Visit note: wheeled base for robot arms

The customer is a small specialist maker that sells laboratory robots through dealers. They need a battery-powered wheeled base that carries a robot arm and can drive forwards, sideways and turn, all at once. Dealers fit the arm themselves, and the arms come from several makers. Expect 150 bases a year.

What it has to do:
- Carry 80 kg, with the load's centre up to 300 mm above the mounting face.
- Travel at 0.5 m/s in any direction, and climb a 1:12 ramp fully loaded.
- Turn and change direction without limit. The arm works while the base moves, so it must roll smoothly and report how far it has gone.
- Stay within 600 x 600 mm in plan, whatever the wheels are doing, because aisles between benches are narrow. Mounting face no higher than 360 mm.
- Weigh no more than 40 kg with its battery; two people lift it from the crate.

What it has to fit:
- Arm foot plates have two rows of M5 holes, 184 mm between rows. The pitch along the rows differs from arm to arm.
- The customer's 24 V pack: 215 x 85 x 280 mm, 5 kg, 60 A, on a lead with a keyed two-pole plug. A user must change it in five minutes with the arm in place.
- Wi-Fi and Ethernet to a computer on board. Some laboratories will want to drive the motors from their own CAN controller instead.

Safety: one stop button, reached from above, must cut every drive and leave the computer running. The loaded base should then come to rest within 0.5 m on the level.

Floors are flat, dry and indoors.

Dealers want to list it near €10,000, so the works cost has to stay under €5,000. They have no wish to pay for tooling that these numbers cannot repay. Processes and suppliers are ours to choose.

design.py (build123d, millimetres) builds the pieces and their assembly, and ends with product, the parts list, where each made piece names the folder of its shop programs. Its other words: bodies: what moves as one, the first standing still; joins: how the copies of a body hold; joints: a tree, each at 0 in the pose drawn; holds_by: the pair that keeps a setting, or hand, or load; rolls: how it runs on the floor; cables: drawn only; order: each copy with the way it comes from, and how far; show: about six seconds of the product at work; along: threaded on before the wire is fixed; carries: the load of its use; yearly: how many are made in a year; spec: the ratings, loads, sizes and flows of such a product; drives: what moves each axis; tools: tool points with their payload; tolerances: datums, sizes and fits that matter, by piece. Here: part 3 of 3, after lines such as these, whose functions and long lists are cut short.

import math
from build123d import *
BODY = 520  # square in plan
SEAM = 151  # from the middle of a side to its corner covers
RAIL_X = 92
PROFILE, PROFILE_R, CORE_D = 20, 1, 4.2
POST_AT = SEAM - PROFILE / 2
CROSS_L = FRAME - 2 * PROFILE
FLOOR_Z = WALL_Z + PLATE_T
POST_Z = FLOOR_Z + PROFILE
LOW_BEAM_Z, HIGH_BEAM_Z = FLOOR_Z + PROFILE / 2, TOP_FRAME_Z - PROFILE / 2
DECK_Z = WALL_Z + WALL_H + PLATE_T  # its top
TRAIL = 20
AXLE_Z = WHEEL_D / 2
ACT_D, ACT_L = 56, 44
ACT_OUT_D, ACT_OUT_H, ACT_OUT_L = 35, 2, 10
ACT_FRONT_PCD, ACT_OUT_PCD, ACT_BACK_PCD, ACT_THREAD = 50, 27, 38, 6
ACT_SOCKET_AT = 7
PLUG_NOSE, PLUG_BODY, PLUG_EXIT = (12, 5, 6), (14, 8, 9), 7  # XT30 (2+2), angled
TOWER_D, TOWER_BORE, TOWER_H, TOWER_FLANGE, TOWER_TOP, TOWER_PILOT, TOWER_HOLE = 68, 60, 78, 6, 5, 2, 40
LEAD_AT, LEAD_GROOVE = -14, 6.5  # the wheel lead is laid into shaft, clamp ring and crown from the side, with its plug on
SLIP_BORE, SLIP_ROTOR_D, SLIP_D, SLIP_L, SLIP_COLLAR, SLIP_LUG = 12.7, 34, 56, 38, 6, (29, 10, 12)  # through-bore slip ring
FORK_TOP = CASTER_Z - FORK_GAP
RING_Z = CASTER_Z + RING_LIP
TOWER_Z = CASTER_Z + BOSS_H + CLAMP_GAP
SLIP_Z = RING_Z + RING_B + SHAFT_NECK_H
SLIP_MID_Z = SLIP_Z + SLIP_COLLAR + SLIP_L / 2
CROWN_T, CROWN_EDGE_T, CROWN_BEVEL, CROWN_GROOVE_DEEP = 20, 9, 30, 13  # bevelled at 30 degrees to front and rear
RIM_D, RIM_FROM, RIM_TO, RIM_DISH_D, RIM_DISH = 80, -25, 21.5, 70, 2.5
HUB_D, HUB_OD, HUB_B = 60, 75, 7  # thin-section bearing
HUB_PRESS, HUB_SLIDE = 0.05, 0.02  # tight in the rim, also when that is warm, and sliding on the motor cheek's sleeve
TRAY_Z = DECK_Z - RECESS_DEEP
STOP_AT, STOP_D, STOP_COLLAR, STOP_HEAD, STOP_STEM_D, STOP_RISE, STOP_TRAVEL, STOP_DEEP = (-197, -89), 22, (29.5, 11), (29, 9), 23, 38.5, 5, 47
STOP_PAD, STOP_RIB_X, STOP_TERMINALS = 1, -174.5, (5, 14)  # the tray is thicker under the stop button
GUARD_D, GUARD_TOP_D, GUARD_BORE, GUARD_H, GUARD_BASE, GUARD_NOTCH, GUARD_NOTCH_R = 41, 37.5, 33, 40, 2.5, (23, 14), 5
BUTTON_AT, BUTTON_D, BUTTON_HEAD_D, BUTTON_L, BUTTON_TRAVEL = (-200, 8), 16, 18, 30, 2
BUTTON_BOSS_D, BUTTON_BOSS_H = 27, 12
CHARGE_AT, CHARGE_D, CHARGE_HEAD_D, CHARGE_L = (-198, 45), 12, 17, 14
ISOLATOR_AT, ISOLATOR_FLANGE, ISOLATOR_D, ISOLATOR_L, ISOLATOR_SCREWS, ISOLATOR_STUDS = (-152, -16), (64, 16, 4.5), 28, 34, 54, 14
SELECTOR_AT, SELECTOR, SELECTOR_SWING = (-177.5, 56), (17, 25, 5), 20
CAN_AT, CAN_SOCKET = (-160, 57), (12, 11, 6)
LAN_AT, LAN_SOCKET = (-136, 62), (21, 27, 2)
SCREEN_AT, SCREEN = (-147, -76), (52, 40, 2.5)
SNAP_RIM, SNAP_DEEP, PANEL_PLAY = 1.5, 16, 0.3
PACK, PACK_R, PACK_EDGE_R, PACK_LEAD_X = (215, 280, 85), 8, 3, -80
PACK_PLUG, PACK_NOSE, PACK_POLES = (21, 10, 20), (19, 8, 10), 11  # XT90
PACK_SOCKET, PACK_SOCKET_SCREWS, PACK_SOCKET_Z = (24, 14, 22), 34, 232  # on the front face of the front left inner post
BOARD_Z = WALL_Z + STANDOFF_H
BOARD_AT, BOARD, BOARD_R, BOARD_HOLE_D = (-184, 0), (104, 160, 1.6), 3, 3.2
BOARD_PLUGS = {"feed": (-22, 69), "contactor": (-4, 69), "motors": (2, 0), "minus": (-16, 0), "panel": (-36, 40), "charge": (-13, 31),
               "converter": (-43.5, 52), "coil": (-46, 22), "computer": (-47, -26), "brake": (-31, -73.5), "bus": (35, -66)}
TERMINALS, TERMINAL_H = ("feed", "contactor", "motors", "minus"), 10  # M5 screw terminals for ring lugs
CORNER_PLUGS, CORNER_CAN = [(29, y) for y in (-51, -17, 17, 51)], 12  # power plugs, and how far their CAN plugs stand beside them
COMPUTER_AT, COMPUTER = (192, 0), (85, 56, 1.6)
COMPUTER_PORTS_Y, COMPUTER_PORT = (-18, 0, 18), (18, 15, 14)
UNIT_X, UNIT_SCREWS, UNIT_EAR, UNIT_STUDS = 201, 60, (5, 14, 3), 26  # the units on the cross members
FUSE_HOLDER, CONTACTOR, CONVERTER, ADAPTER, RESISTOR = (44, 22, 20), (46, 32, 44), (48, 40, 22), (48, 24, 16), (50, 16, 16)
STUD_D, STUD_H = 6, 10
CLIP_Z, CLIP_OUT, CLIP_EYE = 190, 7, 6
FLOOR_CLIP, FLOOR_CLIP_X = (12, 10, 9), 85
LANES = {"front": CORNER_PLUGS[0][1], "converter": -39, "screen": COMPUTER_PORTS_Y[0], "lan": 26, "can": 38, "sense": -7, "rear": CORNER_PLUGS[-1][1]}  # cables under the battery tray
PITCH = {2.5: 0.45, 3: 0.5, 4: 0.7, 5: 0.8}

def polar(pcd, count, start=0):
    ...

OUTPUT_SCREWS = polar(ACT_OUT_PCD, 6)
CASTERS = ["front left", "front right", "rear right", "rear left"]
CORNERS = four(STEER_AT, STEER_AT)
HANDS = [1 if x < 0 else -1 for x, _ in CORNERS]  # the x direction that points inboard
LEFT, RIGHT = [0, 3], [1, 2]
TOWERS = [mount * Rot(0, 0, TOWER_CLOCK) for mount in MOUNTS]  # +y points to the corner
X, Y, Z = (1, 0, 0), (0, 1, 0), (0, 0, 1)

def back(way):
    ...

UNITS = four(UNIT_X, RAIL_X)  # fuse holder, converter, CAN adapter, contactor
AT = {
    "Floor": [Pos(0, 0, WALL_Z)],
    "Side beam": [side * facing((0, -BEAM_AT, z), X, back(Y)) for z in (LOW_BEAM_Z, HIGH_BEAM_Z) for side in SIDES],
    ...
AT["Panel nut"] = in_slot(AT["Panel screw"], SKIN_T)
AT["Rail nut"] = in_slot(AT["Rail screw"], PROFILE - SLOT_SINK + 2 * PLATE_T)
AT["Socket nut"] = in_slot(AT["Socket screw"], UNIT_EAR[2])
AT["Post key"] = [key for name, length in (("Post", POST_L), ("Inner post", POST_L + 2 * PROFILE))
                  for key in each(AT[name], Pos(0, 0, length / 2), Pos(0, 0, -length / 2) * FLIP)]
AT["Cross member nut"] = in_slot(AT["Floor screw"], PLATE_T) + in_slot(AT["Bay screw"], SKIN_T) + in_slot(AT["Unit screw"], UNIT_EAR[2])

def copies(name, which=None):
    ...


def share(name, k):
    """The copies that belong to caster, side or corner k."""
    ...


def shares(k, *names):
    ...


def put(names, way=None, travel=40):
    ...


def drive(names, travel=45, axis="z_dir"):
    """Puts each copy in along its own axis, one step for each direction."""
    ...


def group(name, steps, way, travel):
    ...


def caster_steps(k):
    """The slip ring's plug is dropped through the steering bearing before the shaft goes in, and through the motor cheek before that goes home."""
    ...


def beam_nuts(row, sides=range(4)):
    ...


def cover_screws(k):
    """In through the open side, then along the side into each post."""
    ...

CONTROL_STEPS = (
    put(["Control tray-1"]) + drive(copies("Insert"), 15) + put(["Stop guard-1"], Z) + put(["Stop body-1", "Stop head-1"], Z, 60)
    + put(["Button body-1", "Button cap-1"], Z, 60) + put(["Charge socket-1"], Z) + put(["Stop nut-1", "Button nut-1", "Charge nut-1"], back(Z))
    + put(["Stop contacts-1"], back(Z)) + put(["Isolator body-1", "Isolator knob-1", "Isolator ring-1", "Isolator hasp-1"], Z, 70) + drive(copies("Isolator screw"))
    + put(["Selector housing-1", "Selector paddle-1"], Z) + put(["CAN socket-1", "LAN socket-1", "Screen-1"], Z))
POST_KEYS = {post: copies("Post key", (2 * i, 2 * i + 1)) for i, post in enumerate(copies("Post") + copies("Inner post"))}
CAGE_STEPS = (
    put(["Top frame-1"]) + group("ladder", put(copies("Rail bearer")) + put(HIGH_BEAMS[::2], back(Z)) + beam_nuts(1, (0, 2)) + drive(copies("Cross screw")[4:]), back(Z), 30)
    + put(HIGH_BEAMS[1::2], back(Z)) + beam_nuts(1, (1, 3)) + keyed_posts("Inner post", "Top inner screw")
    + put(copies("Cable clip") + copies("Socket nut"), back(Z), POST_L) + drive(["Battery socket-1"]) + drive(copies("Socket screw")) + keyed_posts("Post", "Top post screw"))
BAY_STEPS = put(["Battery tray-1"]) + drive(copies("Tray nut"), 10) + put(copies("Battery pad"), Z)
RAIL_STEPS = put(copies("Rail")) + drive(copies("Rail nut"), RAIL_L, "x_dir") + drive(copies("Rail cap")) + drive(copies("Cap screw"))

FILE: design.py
ORDER = (
    put(["Floor-1"]) + put(copies("Board standoff") + copies("Computer standoff"), back(Z), 20) + put(copies("Floor clip"), Z)
    + put(copies("Cross member") + copies("Side beam")[:4:2], Z) + put(copies("Cross member nut"), X, CROSS_L) + drive(copies("Floor screw"))
    + put(copies("Side beam")[1:4:2], Z) + beam_nuts(0) + drive(copies("Cross screw")[:4])
    + put(["Distribution board-1", "Computer-1", "Fuse holder-1", "Converter-1", "CAN adapter-1", "Contactor-1", "Brake resistor-1"], Z, 60)
    + drive(copies("Board screw") + copies("Computer screw") + copies("Unit screw"), 60)
    + group("cage", CAGE_STEPS, Z, 90)
    + [step for k in range(4) for step in group(f"caster {k + 1}", caster_steps(k), back(Z), 180) + drive(shares(k, "Caster screw", "Caster inner screw"), 130)]
    + drive(copies("Steering plug"), 60)
    + [step for k in range(4) for step in group(f"corner {k + 1}", put(share("Corner cover", k)) + drive(share("Clinch nut", k), 10), Z, 180)]
    + [step for k in range(4) for step in cover_screws(k)]
    + [{"group": "bay", "steps": BAY_STEPS}, {"put": ["@bay"], "path": [(0, 0, 3), (0, -BODY - 10, 0)]}] + drive(copies("Bay screw"), 170)
    + put(["Battery stop-2"], Y, 160) + drive(copies("Stop screw"), 170)
    + group("controls", CONTROL_STEPS, Z, 80) + put(["Deck-1"], Z) + drive(copies("Deck screw"))
    + group("rails", RAIL_STEPS, Z, 20) + drive(copies("Rail screw"), 190)
    + put(["Battery-1"], back(Y), 420) + put(["Battery stop-1"], back(Y), 160) + drive(copies("Thumb screw"), 15)
    + [{"put": ["Battery plug-1"], "path": [(0, -20, 0), (45, 0, 0), (0, -120, 0)]}]
    + drive(copies("Side panel")) + drive(copies("Panel screw")))


def lead(d, *corners, on="frame", finish="black rubber"):
    """A cable through these corners, each rounded to four diameters where there is room."""
    points = [Vector(c) for c in corners]
    ways = [(b - a).normalized() for a, b in zip(points, points[1:])]
    through = [(points[0], ways[0])]
    for i in range(1, len(ways)):
        room = min((points[i] - points[i - 1]).length / (1 if i == 1 else 2), (points[i + 1] - points[i]).length / (1 if i == len(ways) - 1 else 2))
        reach = min(4 * d * math.tan(math.radians(ways[i - 1].get_angle(ways[i])) / 2), room)
        through += [(points[i] - ways[i - 1] * reach, ways[i - 1]), (points[i] + ways[i] * reach, ways[i])]
    through.append((points[-1], ways[-1]))
    through = [stop for stop, last in zip(through, [None] + through) if not last or (stop[0] - last[0]).length > 0.2]
    return {"d": d, "finish": finish, "through": [[on, [round(v, 2) for v in point], [round(v, 3) for v in way]] for point, way in through]}


PLUG_Z = TOWER_Z + TOWER_H + ACT_L + PLUG_EXIT
PLUG_REACH = ACT_SOCKET_AT + PLUG_BODY[1] / 2
BOARD_TOP, DUCT_Z, RISER_X, PORT_Z = BOARD_Z + BOARD[2], FLOOR_Z + FLOOR_CLIP[2] / 2, 125, BOARD_Z + 8
PORT_X = COMPUTER_AT[0] - COMPUTER[0] / 2


def pad(plug_at, z, dx=0, dy=0):
    x, y = BOARD_PLUGS.get(plug_at, plug_at)
    return (BOARD_AT[0] + x + dx, BOARD_AT[1] + y + dy, z)


def onto(plug_at, z, dx=0):
    return [pad(plug_at, z, dx), pad(plug_at, BOARD_TOP + (TERMINAL_H if plug_at in TERMINALS else 0), dx)]

def caster_leads(k):
    (x, y), hand = CORNERS[k], HANDS[k]
    side, end, clip = -hand, math.copysign(1, y), SEAM + CLIP_OUT

    def diagonal(reach, z):
        return tuple((TOWERS[k] * Pos(0, reach, z)).position)

    trunk = [diagonal(-PLUG_REACH, PLUG_Z), diagonal(-51, PLUG_Z), (side * clip, end * 170, CLIP_Z)]
    if k in LEFT:
        plug_at = CORNER_PLUGS[1 if end < 0 else 2]
        trunk += [(-clip, end * 120, CLIP_Z), pad(plug_at, CLIP_Z, dy=end * 70), *onto(plug_at, CLIP_Z)]
        tail = [pad(plug_at, CLIP_Z, dy=end * 22), *onto(plug_at, CLIP_Z, CORNER_CAN)]
    else:  # under the battery tray
        plug_at = CORNER_PLUGS[0 if end < 0 else 3]
        lane = plug_at[1]
        trunk += [(clip, lane, CLIP_Z), (clip, lane, DUCT_Z), (-RISER_X, lane, DUCT_Z), (-RISER_X, lane, 182), *onto(plug_at, 182)]
        tail = [pad(plug_at, 182, 2 * CORNER_CAN), *onto(plug_at, 182, CORNER_CAN)]
    plug_at = tuple((AT["Wheel plug"][k] * Pos(0, PLUG_BODY[1] / 2, PLUG_EXIT)).position)
    level = FORK_TOP - CROWN_GROOVE_DEEP + 3
    return [lead(5, *trunk), lead(2.5, *tail, finish="blue rubber"),  # the CAN pairs leave the sheath at the board
            lead(4, diagonal(PLUG_REACH, PLUG_Z), diagonal(48, PLUG_Z), diagonal(48, SLIP_MID_Z), diagonal(SLIP_D / 2, SLIP_MID_Z)),
            lead(3.5, (x + hand * LEAD_AT, y, SLIP_Z), (x + hand * LEAD_AT, y, level), (plug_at[0], y, level), plug_at, on=f"{CASTERS[k]} fork")]


def stud(unit, end, size, rise=0):
    return (UNITS[unit][0] + end * UNIT_STUDS / 2, UNITS[unit][1], POST_Z + size[2] + STUD_H + rise)


def under(point, depth, dx=0, dy=0):
    return (point[0] + dx, point[1] + dy, TRAY_Z - depth)


def across(name, top=205):
    """From the right bay, under the battery tray, and up in the left bay."""
    return [(110, LANES[name], DUCT_Z), (-RISER_X, LANES[name], DUCT_Z), (-RISER_X, LANES[name], top)]


def terminal(block, end, below=0):
    return under(STOP_AT, STOP_DEEP - GUARD_BASE + below, block * STOP_TERMINALS[0], end * STOP_TERMINALS[1])


def pole(side, x, y):
    return (x, y, PACK_SOCKET_Z - side * PACK_POLES / 2)


def core(end, d, colour, below):
    """One core of the panel's harness, from where its sheath ends."""
    return lead(d, pad("panel", SHEATH_Z), pad("panel", STOP_LEAD_Z), (end[0], end[1], end[2] - below), end, finish=colour)


ISOLATOR_END, UNIT_LEAD_Z, SHEATH_Z, STOP_LEAD_Z, HEAVY = ISOLATOR_L + STUD_H, POST_Z + 10, 215, 230, 5.5
ISOLATOR_IN, ISOLATOR_OUT = ((ISOLATOR_AT[0], ISOLATOR_AT[1] + end * ISOLATOR_STUDS / 2) for end in (-1, 1))
PACK_PLUG_Y, SOCKET_SIDE = -SEAM - PACK_SOCKET[2] - PACK_PLUG[2], (-POST_AT - PACK_SOCKET[1] / 2, -SEAM - 8)
HEADER, RESISTOR_LEAD_Y = (COMPUTER_AT[0] - 10, COMPUTER_AT[1] + 24.5), -RAIL_X - 22
RED, BLUE, GREY, YELLOW, DARK = "red rubber", "blue rubber", "grey rubber", "yellow rubber", "black rubber"
POLES = ((-1, RED), (1, DARK))
SUPPLY_LEADS = [
    *[lead(HEAVY, pole(side, PACK_LEAD_X, -PACK[1] / 2), pole(side, PACK_LEAD_X, -220), pole(side, -POST_AT, -220), pole(side, -POST_AT, PACK_PLUG_Y), finish=colour) for side, colour in POLES],
    lead(HEAVY, pole(-1, *SOCKET_SIDE), pole(-1, -174, SOCKET_SIDE[1]), (-184, -130, 216), stud(0, 1, FUSE_HOLDER, 24), stud(0, 1, FUSE_HOLDER), finish=RED),
    lead(HEAVY, pole(1, *SOCKET_SIDE), pole(1, -168, SOCKET_SIDE[1]), (-168, -110, 204), (-176, -70, 200), pad("minus", 200, dy=-36), *onto("minus", 200)),
    lead(HEAVY, stud(0, -1, FUSE_HOLDER), stud(0, -1, FUSE_HOLDER, 24), (-230, 24, 212), (-190, 24, 216), (-190, ISOLATOR_IN[1], 220), under(ISOLATOR_IN, 65), under(ISOLATOR_IN, ISOLATOR_END), finish=RED),
    lead(HEAVY, under(ISOLATOR_OUT, ISOLATOR_END), under(ISOLATOR_OUT, 66), (-164, 40, 218), (-164, 118, 228), (-202, 118, 242), *onto("feed", 242), finish=RED),
    lead(HEAVY, stud(3, 1, CONTACTOR), stud(3, 1, CONTACTOR, 18), pad("contactor", 230, dy=-12), pad("contactor", 194, dy=-12), *onto("contactor", 172), finish=RED),
    lead(HEAVY, stud(3, -1, CONTACTOR), stud(3, -1, CONTACTOR, 22), (-212, 50, 224), (-200, 34, 200), *onto("motors", 196), finish=RED),
    # the panel's harness of eight cores: stop contacts, power button, charging socket
    lead(6, *onto("panel", SHEATH_Z), finish=GREY),
    *[core(terminal(block, end), 1.5, YELLOW, 10) for block in (-1, 1) for end in (-1, 1)],
    *[core(under(BUTTON_AT, BUTTON_L - BUTTON_BOSS_H, side * 3), 1.5, RED, 15) for side in (-1, 1)],
    *[core(under(CHARGE_AT, CHARGE_L, side * 3), 2, colour, 15) for side, colour in POLES],
    lead(2.5, (-UNIT_X, -RAIL_X + FUSE_HOLDER[1] / 2, 174), (-UNIT_X, -60, 174), (-191, -36, 184), pad("charge", 184, 6, -25), *onto("charge", 184), finish=RED),
    # two cores each: to the contactor's coil, to the brake resistor, to the converter, and from it to the computer
    lead(3, (-UNIT_X - 17, RAIL_X - CONTACTOR[1] / 2, 195), (-UNIT_X - 17, 62, 195), (-234, 44, 188), *onto("coil", 184)),
    lead(4, (RESISTOR[0] / 2 - UNIT_X, RESISTOR_LEAD_Y, LOW_BEAM_Z), (-162, RESISTOR_LEAD_Y, LOW_BEAM_Z), (-162, RESISTOR_LEAD_Y, 182), pad("brake", 182, 50), *onto("brake", 182)),
    lead(3.5, (UNIT_X - 15, -RAIL_X + CONVERTER[1] / 2, UNIT_LEAD_Z), (UNIT_X - 15, LANES["converter"], UNIT_LEAD_Z), (145, LANES["converter"], UNIT_LEAD_Z),
         *across("converter", 177), (-168, LANES["converter"], 177), pad("converter", 177, 60), *onto("converter", 177), finish=RED),
    lead(3, (COMPUTER_AT[0] + 30, -RAIL_X + CONVERTER[1] / 2, UNIT_LEAD_Z), (COMPUTER_AT[0] + 30, -62, UNIT_LEAD_Z), (COMPUTER_AT[0] + 30, -42, BOARD_Z + 3.2), (COMPUTER_AT[0] + 30, -COMPUTER[1] / 2, BOARD_Z + 3.2)),
]
SIGNAL_LEADS = [
    lead(3, (UNIT_X - 12, RAIL_X - ADAPTER[1] / 2, UNIT_LEAD_Z), (UNIT_X - 12, 45, UNIT_LEAD_Z), (RISER_X + 4, 30, 172), (RISER_X + 4, 0, PORT_Z), (PORT_X, 0, PORT_Z), finish=GREY),
    # two CAN pairs from the adapter: the outside socket's goes to the selector, and the motors' leaves the sheath for the board
    lead(3, (UNIT_X + 12, RAIL_X - ADAPTER[1] / 2, UNIT_LEAD_Z), (UNIT_X + 12, LANES["can"], UNIT_LEAD_Z + 10), (150, LANES["can"], UNIT_LEAD_Z + 8), *across("can", 215),
         under(SELECTOR_AT, 45, 3, -6), under(SELECTOR_AT, SNAP_DEEP, 3, -6), finish=BLUE),
    lead(2.5, under(CAN_AT, SNAP_DEEP), under(CAN_AT, 36), under(SELECTOR_AT, 36, -3, 6), under(SELECTOR_AT, SNAP_DEEP, -3, 6), finish=BLUE),
    lead(2.5, (-150, 44, 228), (-174, -45, 235), *onto("bus", 215), finish=BLUE),
    lead(4, (PORT_X, COMPUTER_PORTS_Y[2], PORT_Z), (138, COMPUTER_PORTS_Y[2], PORT_Z), *across("lan", 235), under(LAN_AT, 35), under(LAN_AT, SNAP_DEEP), finish=GREY),
    lead(3, (PORT_X, COMPUTER_PORTS_Y[0], PORT_Z), (138, COMPUTER_PORTS_Y[0], PORT_Z), *across("screen", 215), under(SCREEN_AT, 45), under(SCREEN_AT, SNAP_DEEP), finish=GREY),
    # four cores from the computer's header: start pulse, stop loop, motor rail, ground
    lead(3, (*HEADER, BOARD_TOP + 8), (*HEADER, 172), (150, LANES["sense"], 172), *across("sense", 171), (-170, LANES["sense"], 171), *onto("computer", 171), finish=YELLOW),
]


def made(name, material, finish):
    return {name: {"folder": name.lower().replace(" ", "_"), "material": material, "finish": finish}}


def unit(bought, material, finish, grams, threads=()):
    return {"bought": bought, "material": material, "finish": finish, "grams": grams, **({"threads": list(threads)} if threads else {})}


def thread(d, start, end, pitch=None, male=False):
    return {"male": male, "d": d, "pitch": pitch or PITCH[d], "from": start, "to": end}


def panel_thread(d, pitch, length, male=False):
    return [thread(d, (0, 0, 0), (0, 0, -length), pitch, male)]


MILLED, SHEET, EXTRUDED = "aluminium 6061-T6", "aluminium 5052-H32", "aluminium 6063-T6"
SATIN, BLACK = "aluminium", "black plastic"
ACTUATOR = "brushless servo actuator 56 mm, 24 V, 10:1 planetary, 3 N m rated, 7 N m peak, 120 rpm, with encoders and CAN driver"
ACTUATOR_CASE = unit(ACTUATOR, "aluminium", "black paint", 255, [thread(3, (x, y, 0), (x, y, -ACT_THREAD)) for x, y in polar(ACT_FRONT_PCD, 6)]
                     + [thread(3, (x, y, -ACT_L), (x, y, ACT_THREAD - ACT_L)) for x, y in polar(ACT_BACK_PCD, 4)])
ACTUATOR_OUTPUT = unit(ACTUATOR, "steel", "bright steel", 45, [thread(3, (x, y, ACT_OUT_H), (x, y, ACT_OUT_H - ACT_THREAD - 1)) for x, y in OUTPUT_SCREWS])
ACTUATOR_PLUG = unit("XT30 (2+2) angled plug, 15 A, keyed", "pa66", BLACK, 3)
STEERING_BEARING = "crossed roller bearing 40 x 65 x 10, split outer ring, 10.6 kN"
HUB_BEARING = "sealed thin-section ball bearing 60 x 75 x 7, clearance C3, 5 kN"
SLIP_RING = "through-bore slip ring 12.7 x 56, 4 ways, 10 A, gold contacts"
SLOT_NUT = unit("slide-in nut for profile 20, slot 6, M4, steel", "mild steel", "zinc steel", 2.5, [thread(4, (0, 0, 1.3), (0, 0, -3.1))])
RAIL_NUT = unit("slide-in nut for profile 20, slot 6, M5, steel", "mild steel", "zinc steel", 2.3, [thread(5, (0, 0, 1.3), (0, 0, -3.1))])
STOP = "emergency stop button 22 mm, 29 mm head, twist release, 2 NC"
BUTTON = "latching power button, M16 barrel, 24 V 3 A"
CHARGE = "charging socket for a 5.5 x 2.5 barrel plug, 17 mm flange, 30 V 5 A"
ISOLATOR = "battery isolator switch 48 V 100 A, with detent and wire bail"
SELECTOR_SWITCH = "snap-in paddle rocker switch, 2-pole changeover, 3 A"
FORK_PIECES = ("Steering bearing inner ring", "Steering actuator output", "Coupling", "Coupling screw", "Coupling set screw", "Key", "Steering shaft", "Clamp ring",
               "Slip ring rotor", "Rotor set screw", "Fork crown", "Crown screw", "Dowel", "Motor cheek", "Bearing cheek", "Lead cover", "Bearing cover",
               "Fork screw", "Wheel actuator case", "Motor screw", "Motor bush", "Wheel plug", "Wheel bearing outer ring", "Hub bearing inner ring")
WHEEL_PIECES = ("Rim", "Tyre", "Stub axle", "Hub screw", "Wheel actuator output", "Wheel bearing inner ring", "Circlip", "Hub bearing outer ring")
RATED, PEAK, SPEED = 3, 7, 720  # N m, N m, degrees a second: 630 mm/s along the wheel, and 250 across it while the controller lets a caster swing round
PAYLOAD_KG = 80


def steering(*angles):
    return {f"{name} steer": angle for name, angle in zip(CASTERS, angles)}


product = {
    "name": "Holonomic mobile robot base",
    "yearly": 150,
    "pieces": {
        **made("Deck", SHEET, "#2e2e30 paint"),
        **made("Side panel", SHEET, "white paint"),
        **made("Corner cover", SHEET, "white paint"),
        **made("Floor", SHEET, SATIN),
        **made("Top frame", "mild steel S235", "zinc steel"),
        **made("Battery tray", "galvanised steel DX51D", "zinc steel"),
        **made("Battery stop", "galvanised steel DX51D", "zinc steel"),
        **made("Battery pad", "foam", "dark grey foam"),
        **{name: entry for piece in ("Side beam", "Cross member", "Rail bearer", "Post", "Inner post", "Rail") for name, entry in made(piece, EXTRUDED, SATIN).items()},
        **{name: entry for piece in ("Rail cap", "Control tray", "Stop guard") for name, entry in made(piece, "PA12", BLACK).items()},
        **{name: entry for piece in ("Caster plate", "Motor tower", "Fork crown", "Motor cheek left", "Motor cheek right", "Bearing cheek left", "Bearing cheek right",
                                     "Lead cover left", "Lead cover right", "Bearing cover left", "Bearing cover right", "Rim") for name, entry in made(piece, MILLED, SATIN).items()},
        **{name: entry for piece in ("Steering shaft", "Clamp ring", "Coupling") for name, entry in made(piece, "steel C45", "blackened steel").items()},
        **made("Stub axle", "stainless steel 303", "stainless steel"),
        **made("Tyre", "rubber NR", "black rubber"),
        **made("Distribution board", "FR4", "green plastic"),
        "Steering actuator case": ACTUATOR_CASE, "Steering actuator output": ACTUATOR_OUTPUT,
        "Wheel actuator case": ACTUATOR_CASE, "Wheel actuator output": ACTUATOR_OUTPUT,
        "Steering plug": ACTUATOR_PLUG, "Wheel plug": ACTUATOR_PLUG,
        "Steering bearing outer ring": unit(STEERING_BEARING, "bearing steel", "ground steel", 92.7),
        "Steering bearing inner ring": unit(STEERING_BEARING, "bearing steel", "ground steel", 67.3),
        "Wheel bearing outer ring": {"bought": "BEARING 6900"}, "Wheel bearing inner ring": {"bought": "BEARING 6900"},
        "Hub bearing outer ring": unit(HUB_BEARING, "bearing steel", "ground steel", 33),
        "Hub bearing inner ring": unit(HUB_BEARING, "bearing steel", "ground steel", 29),
        "Motor bush": unit("rubber washer 5 x 9 x 3, NBR 80 Shore A", "rubber NBR", "black rubber", 0.15),
        "Post key": unit("clip-in anti-twist key for profile 20, slot 6", "zinc", "zinc steel", 1.4),
        "Slip ring stator": unit(SLIP_RING, "aluminium", "#2a4f9a paint", 130, [thread(3, (SLIP_LUG[0], 0, 0), (SLIP_LUG[0] - ACT_THREAD - 2, 0, 0))]),
        "Slip ring rotor": unit(SLIP_RING, "aluminium", SATIN, 80, [thread(4, (SLIP_ROTOR_D / 2, 0, SLIP_COLLAR / 2), (SLIP_BORE / 2, 0, SLIP_COLLAR / 2))]),
        "Key": unit("parallel key DIN6885 A 4 x 4 x 16, steel C45", "steel C45", "bright steel", 1.9),
        "Circlip": unit("shaft circlip DIN 471 10 x 1, groove 9.6 x 1.1", "spring steel", "blackened spring steel", 0.43),
        "Dowel": {"bought": "ISO2338 4x10"},
        "Battery": unit("lithium-ion battery pack 24 V 30 Ah 60 A, 215 x 85 x 280, with protection circuit and thermistor", "abs", "#30343a plastic", 5000),
        "Battery plug": unit("XT90 plug, 2 poles, 45 A, 90 A peak, keyed", "pa66", "yellow plastic", 8),
        "Battery socket": unit("bolt-down XT90 socket, 2 poles, 45 A, 90 A peak, keyed", "pa66", "yellow plastic", 14),
        "Thumb screw": unit("knurled thumb screw M4 x 8, with collar, head 16 x 9.5", "stainless steel 303", "stainless steel", 8.4, [thread(4, (0, 0, 0), (0, 0, -8), male=True)]),
        "Fuse holder": unit("bolt-down fuse holder, 2 ways, with 50 A and 7.5 A 58 V fuses", "pa66", BLACK, 50),
        "Contactor": unit("DC contactor 80 A, coil 24 V 3.6 W", "pa66", "grey plastic", 190),
        "Brake resistor": unit("aluminium-housed wirewound resistor 1 ohm 50 W", "aluminium", "#c9a23a paint", 32),
        "Converter": unit("DC-DC converter 24 V to 5 V 5 A, potted", "aluminium", SATIN, 90),
        "CAN adapter": unit("USB to CAN adapter, 2 channels, isolated, 1 Mbit/s, with 120 ohm terminators", "abs", "blue plastic", 30),
        "Computer": unit("single-board computer 85 x 56, 5 V 8 W, Wi-Fi and Ethernet, with heat sink", "FR4", "#1f6b3a plastic", 65),
        "Floor clip": unit("self-adhesive snap-over cable clip, for cables to 6 mm", "pa66", BLACK, 0.8),
        "Cable clip": unit("cable clip for profile slot 6", "pa66", BLACK, 1.6),
        "Stop body": unit(STOP, "pa6", BLACK, 14, panel_thread(STOP_D, 1.5, 13, True)),
        "Stop head": unit(STOP, "pa6", "red plastic", 9),
        "Stop nut": unit(STOP, "pa6", "grey plastic", 4, panel_thread(STOP_D, 1.5, 6)),
        "Stop contacts": unit(STOP, "pa6", "grey plastic", 28),
        "Button body": unit(BUTTON, "stainless steel", "stainless steel", 14, panel_thread(BUTTON_D, 1, BUTTON_L, True)),
        "Button cap": unit(BUTTON, "pa6", BLACK, 1),
        "Button nut": unit(BUTTON, "brass", "nickel", 2.5, panel_thread(BUTTON_D, 1, 3)),
        "Charge socket": unit(CHARGE, "pa6", BLACK, 3, panel_thread(CHARGE_D, 1, CHARGE_L, True)),
        "Charge nut": unit(CHARGE, "brass", "nickel", 2, panel_thread(CHARGE_D, 1, 4.3)),
        "Isolator body": unit(ISOLATOR, "pa66", BLACK, 60),
        "Isolator knob": unit(ISOLATOR, "pa66", BLACK, 12),
        "Isolator ring": unit(ISOLATOR, "aluminium", SATIN, 0.5),
        "Isolator hasp": unit(ISOLATOR, "stainless steel", "stainless steel", 6),
        "Selector housing": unit(SELECTOR_SWITCH, "pa66", BLACK, 6),
        "Selector paddle": unit(SELECTOR_SWITCH, "pa66", BLACK, 2),
        "CAN socket": unit("snap-in CAN socket, 3 ways, shielded", "brass", "nickel", 5),
        "LAN socket": unit("snap-in RJ45 panel socket", "pa66", BLACK, 9),
        "Screen": unit("snap-in USB panel display 2 inch, 5 V 0.5 W", "abs", BLACK, 30),
        "Panel nut": SLOT_NUT, "Cross member nut": SLOT_NUT, "Socket nut": SLOT_NUT, "Rail nut": RAIL_NUT,
        "Clinch nut": {"bought": "CLINCH M4"}, "Tray nut": {"bought": "CLINCH M4"}, "Insert": {"bought": "INSERT M3x4"},
        "Board standoff": {"bought": "STANDOFF M3x12"}, "Computer standoff": {"bought": "STANDOFF M2.5x12"},
        "Panel screw": {"bought": "ISO7380 M4x6", "finish": "blackened steel"},
        "Deck screw": {"bought": "ISO10642 M3x8", "finish": "#6a6a6c steel"},
        "Cap screw": {"bought": "ISO4762 M5x12", "finish": "blackened steel"},
        **{name: {"bought": size} for size, names in {
            "ISO4762 M5x25": ["Cross screw", "Rail screw"], "ISO4762 M5x30": ["Fork screw"], "ISO4762 M5x40": ["Crown screw"], "ISO4762 M4x20": ["Cover screw"], "ISO4762 M4x14": ["Tower screw"],
            "ISO4762 M3x12": ["Hub screw"], "ISO4762 M3x10": ["Actuator screw", "Coupling screw"], "ISO4762 M3x8": ["Board screw"], "ISO4762 M3x6": ["Stator screw"],
            "ISO4762 M2.5x6": ["Computer screw"], "ISO10642 M5x35": ["Top post screw"], "ISO10642 M5x16": ["Top inner screw"],
            "ISO7380 M5x40": ["Caster screw"], "ISO7380 M5x20": ["Caster inner screw"], "ISO7380 M4x8": ["Floor screw", "Unit screw", "Socket screw", "Stop screw"],
            "ISO7380 M4x6": ["Bay screw"], "ISO4762 M3x5": ["Motor screw"], "ISO7380 M3x10": ["Isolator screw"],
            "ISO4026 M4x5": ["Coupling set screw"], "ISO4026 M4x10": ["Rotor set screw"]}.items() for name in names},
    },
    "bodies": {
        "frame": ["Floor-1"],
        **{f"{name} fork": shares(k, *FORK_PIECES) for k, name in enumerate(CASTERS)},
        **{f"{name} wheel": shares(k, *WHEEL_PIECES) for k, name in enumerate(CASTERS)},
        "stop head": ["Stop head-1"], "button cap": ["Button cap-1"], "isolator knob": ["Isolator knob-1", "Isolator ring-1"], "selector paddle": ["Selector paddle-1"],
    },
    # Every screw and set screw of the casters is set with thread locker; the crown screws are tightened to 4 N m, the fork screws to 5.
    "joins": [
        *[[copy, host, how] for k in range(4) for name, hosts, how in (
            ("Tyre", "Rim", "overmould"), ("Dowel", "Fork crown", "press"), ("Clinch nut", "Corner cover", "press"), ("Circlip", "Stub axle", "snap"),
            ("Steering plug", "Steering actuator case", "press"), ("Wheel plug", "Wheel actuator case", "press"),
            ("Hub bearing outer ring", "Rim", "press"), ("Motor bush", "Motor cheek", "press"), ("Cable clip", "Inner post", "clamp")) for copy in share(name, k) for host in share(hosts, k)],
        *[[bush, screw, "press"] for bush, screw in zip(copies("Motor bush"), copies("Motor screw"))],
        *[[key, post, "clamp"] for post, keys in POST_KEYS.items() for key in keys],
        *[[copy, "Battery tray-1", "press"] for copy in copies("Tray nut")],
        *[[copy, "Floor-1", "press"] for copy in copies("Board standoff") + copies("Computer standoff")],  # self-clinching
        *[[copy, "Control tray-1", "press"] for copy in copies("Insert")],  # knurled and melted in
        *[[copy, "Control tray-1", "snap"] for copy in ("Selector housing-1", "CAN socket-1", "LAN socket-1", "Screen-1")],
        *[[copy, "Battery tray-1", "glue"] for copy in copies("Battery pad")],
        *[[copy, "Floor-1", "glue"] for copy in copies("Floor clip")],
        ["Battery plug-1", "Battery socket-1", "press"],
    ],
    "tolerances": {"Rim": {"features": [{"at": ((HUB_OD - HUB_PRESS) / 2, 0, RIM_FROM + HUB_B / 2), "size": "JS6"}]}},  # the hub bearing's seat
    "joints": [
        *[{"name": f"{name} steer", "type": "hinge", "on": "frame", "moves": f"{name} fork", "at": (x, y, RING_Z), "axis": Z} for name, (x, y) in zip(CASTERS, CORNERS)],
        *[{"name": f"{name} roll", "type": "hinge", "on": f"{name} fork", "moves": f"{name} wheel", "at": (x, y + TRAIL, AXLE_Z), "axis": X} for name, (x, y) in zip(CASTERS, CORNERS)],
        {"name": "stop", "type": "slide", "on": "frame", "moves": "stop head", "at": (*STOP_AT, TRAY_Z + STOP_RISE), "axis": back(Z), "range": [0, STOP_TRAVEL], "holds_by": ["Stop body-1", "Stop head-1"]},
        {"name": "power", "type": "slide", "on": "frame", "moves": "button cap", "at": (*BUTTON_AT, TRAY_Z + BUTTON_BOSS_H), "axis": back(Z), "range": [0, BUTTON_TRAVEL], "holds_by": ["Button body-1", "Button cap-1"]},
        {"name": "isolate", "type": "hinge", "on": "frame", "moves": "isolator knob", "at": (*ISOLATOR_AT, TRAY_Z), "axis": Z, "range": [0, 90], "holds_by": ["Isolator body-1", "Isolator knob-1"]},
        {"name": "select", "type": "hinge", "on": "frame", "moves": "selector paddle", "at": (*SELECTOR_AT, TRAY_Z + 2), "axis": X, "range": [0, SELECTOR_SWING], "holds_by": ["Selector housing-1", "Selector paddle-1"]},
    ],
    "drives": [{"joint": f"{name} {axis}", "by": shares(k, f"{motor} actuator case", f"{motor} actuator output"), "rated": RATED, "peak": PEAK, "speed": SPEED, "brake": False}
               for k, name in enumerate(CASTERS) for axis, motor in (("steer", "Steering"), ("roll", "Wheel"))],
    "tools": [{"on": "Deck-1", "at": (0, 0, DECK_Z + PROFILE), "payload_kg": PAYLOAD_KG}],  # the load bolts to both rails
    "rolls": {"along": back(Y), "wheels": [[f"{name} roll", f"Tyre-{k + 1}"] for k, name in enumerate(CASTERS)]},
    "carries": [{"on": copies("Rail"), "newtons": round(PAYLOAD_KG * 9.81)}],
    # Supply rails:
    #   pack 24 V, 22 A rated and 49 A for seconds: 60 A pack, XT90, 50 A fuse, 100 A isolator, 6 mm2 to the board's 85 A terminals; the pack is unplugged for service
    #   charging 29.4 V, 5 A: socket, blocking diode on the board, 7.5 A fuse, pack; it joins ahead of the isolator, so it charges with that off and feeds nothing else
    #   logic 24 V, 3 A: board, 3 A fuse, power button; feeds the converter and the stop circuit
    #   motors 24 V, 20 A rated and 47 A for seconds: 80 A contactor, board, one 15 A fuse and XT30 plug for each corner
    #   5 V, 5 A: converter to computer; screen and CAN adapter on its USB ports
    # Stop circuit: one contact of the stop button opens the feed of the latch and brake relays, the other their return and that of the contactor's coil,
    #   so either drops all three and cuts all eight drives.
    #   A plugged-in charger drops the relays too. Only a new start pulse from the computer sets them; it reads back the stop loop and the motor rail.
    #   Set, the brake relay charges the motor rail through 4.7 ohm, and the contactor, whose coil hangs on that rail, closes last.
    #   Dropped, it puts the 1 ohm brake resistor across the rail: the loaded base stops in about 0.2 m, and creeps at 0.2 m/s on a 1:12 ramp.
    #   A chopper switches the same resistor on above 31 V, when the pack takes no braking current.
    # Each actuator holds its own driver and encoders, and draws 2.5 A at rated torque and 5.8 A at peak; there is no fan, and no holding brake.
    #   steering actuator: corner lead (2 x 1 mm2, CAN out and back) to its first socket
    #   wheel actuator: link from the second socket to the slip ring, then the rotor's lead through shaft, crown and fork cover; both come with their plugs on
    # CAN: the adapter's first channel, board, then corner to corner; 120 ohm in the adapter, and on the board after the last corner.
    #   The adapter's second channel, selector, outside socket; 120 ohm in the adapter and in the outside master.
    #   The selector opens the pair only; the grounds stay joined. The computer passes outside commands on to the motors, within the limit on their push.
    # Plugs on the board differ in family or number of ways, but for the four corners'. The isolator's leads have loops, to do up its studs with the
    #   control tray tipped up on the frame; the tray's other leads are plugged through the left opening.
    "cables": [cable for k in range(4) for cable in caster_leads(k)] + SUPPLY_LEADS + SIGNAL_LEADS,
    "order": ORDER,
    "show": [
        {"move": {"roll": 350}, "seconds": 1.3},
        {"move": steering(90, 90, 90, 90), "seconds": 0.8},
        {"move": steering(45, 135, 225, -45), "seconds": 0.8},
        {"move": steering(180, 180, 180, 180), "seconds": 0.9},
        {"move": steering(360, 360, 360, 360), "seconds": 0.9},
        {"move": {"roll": 0}, "seconds": 1.3},
    ],
    "spec": {
        "size": [BODY, BODY, DECK_Z + PROFILE],  # without the screw heads, and the wheels that trail past the wall
        "grams": 28500 + 5000,
        "volts": 24,
    },
}
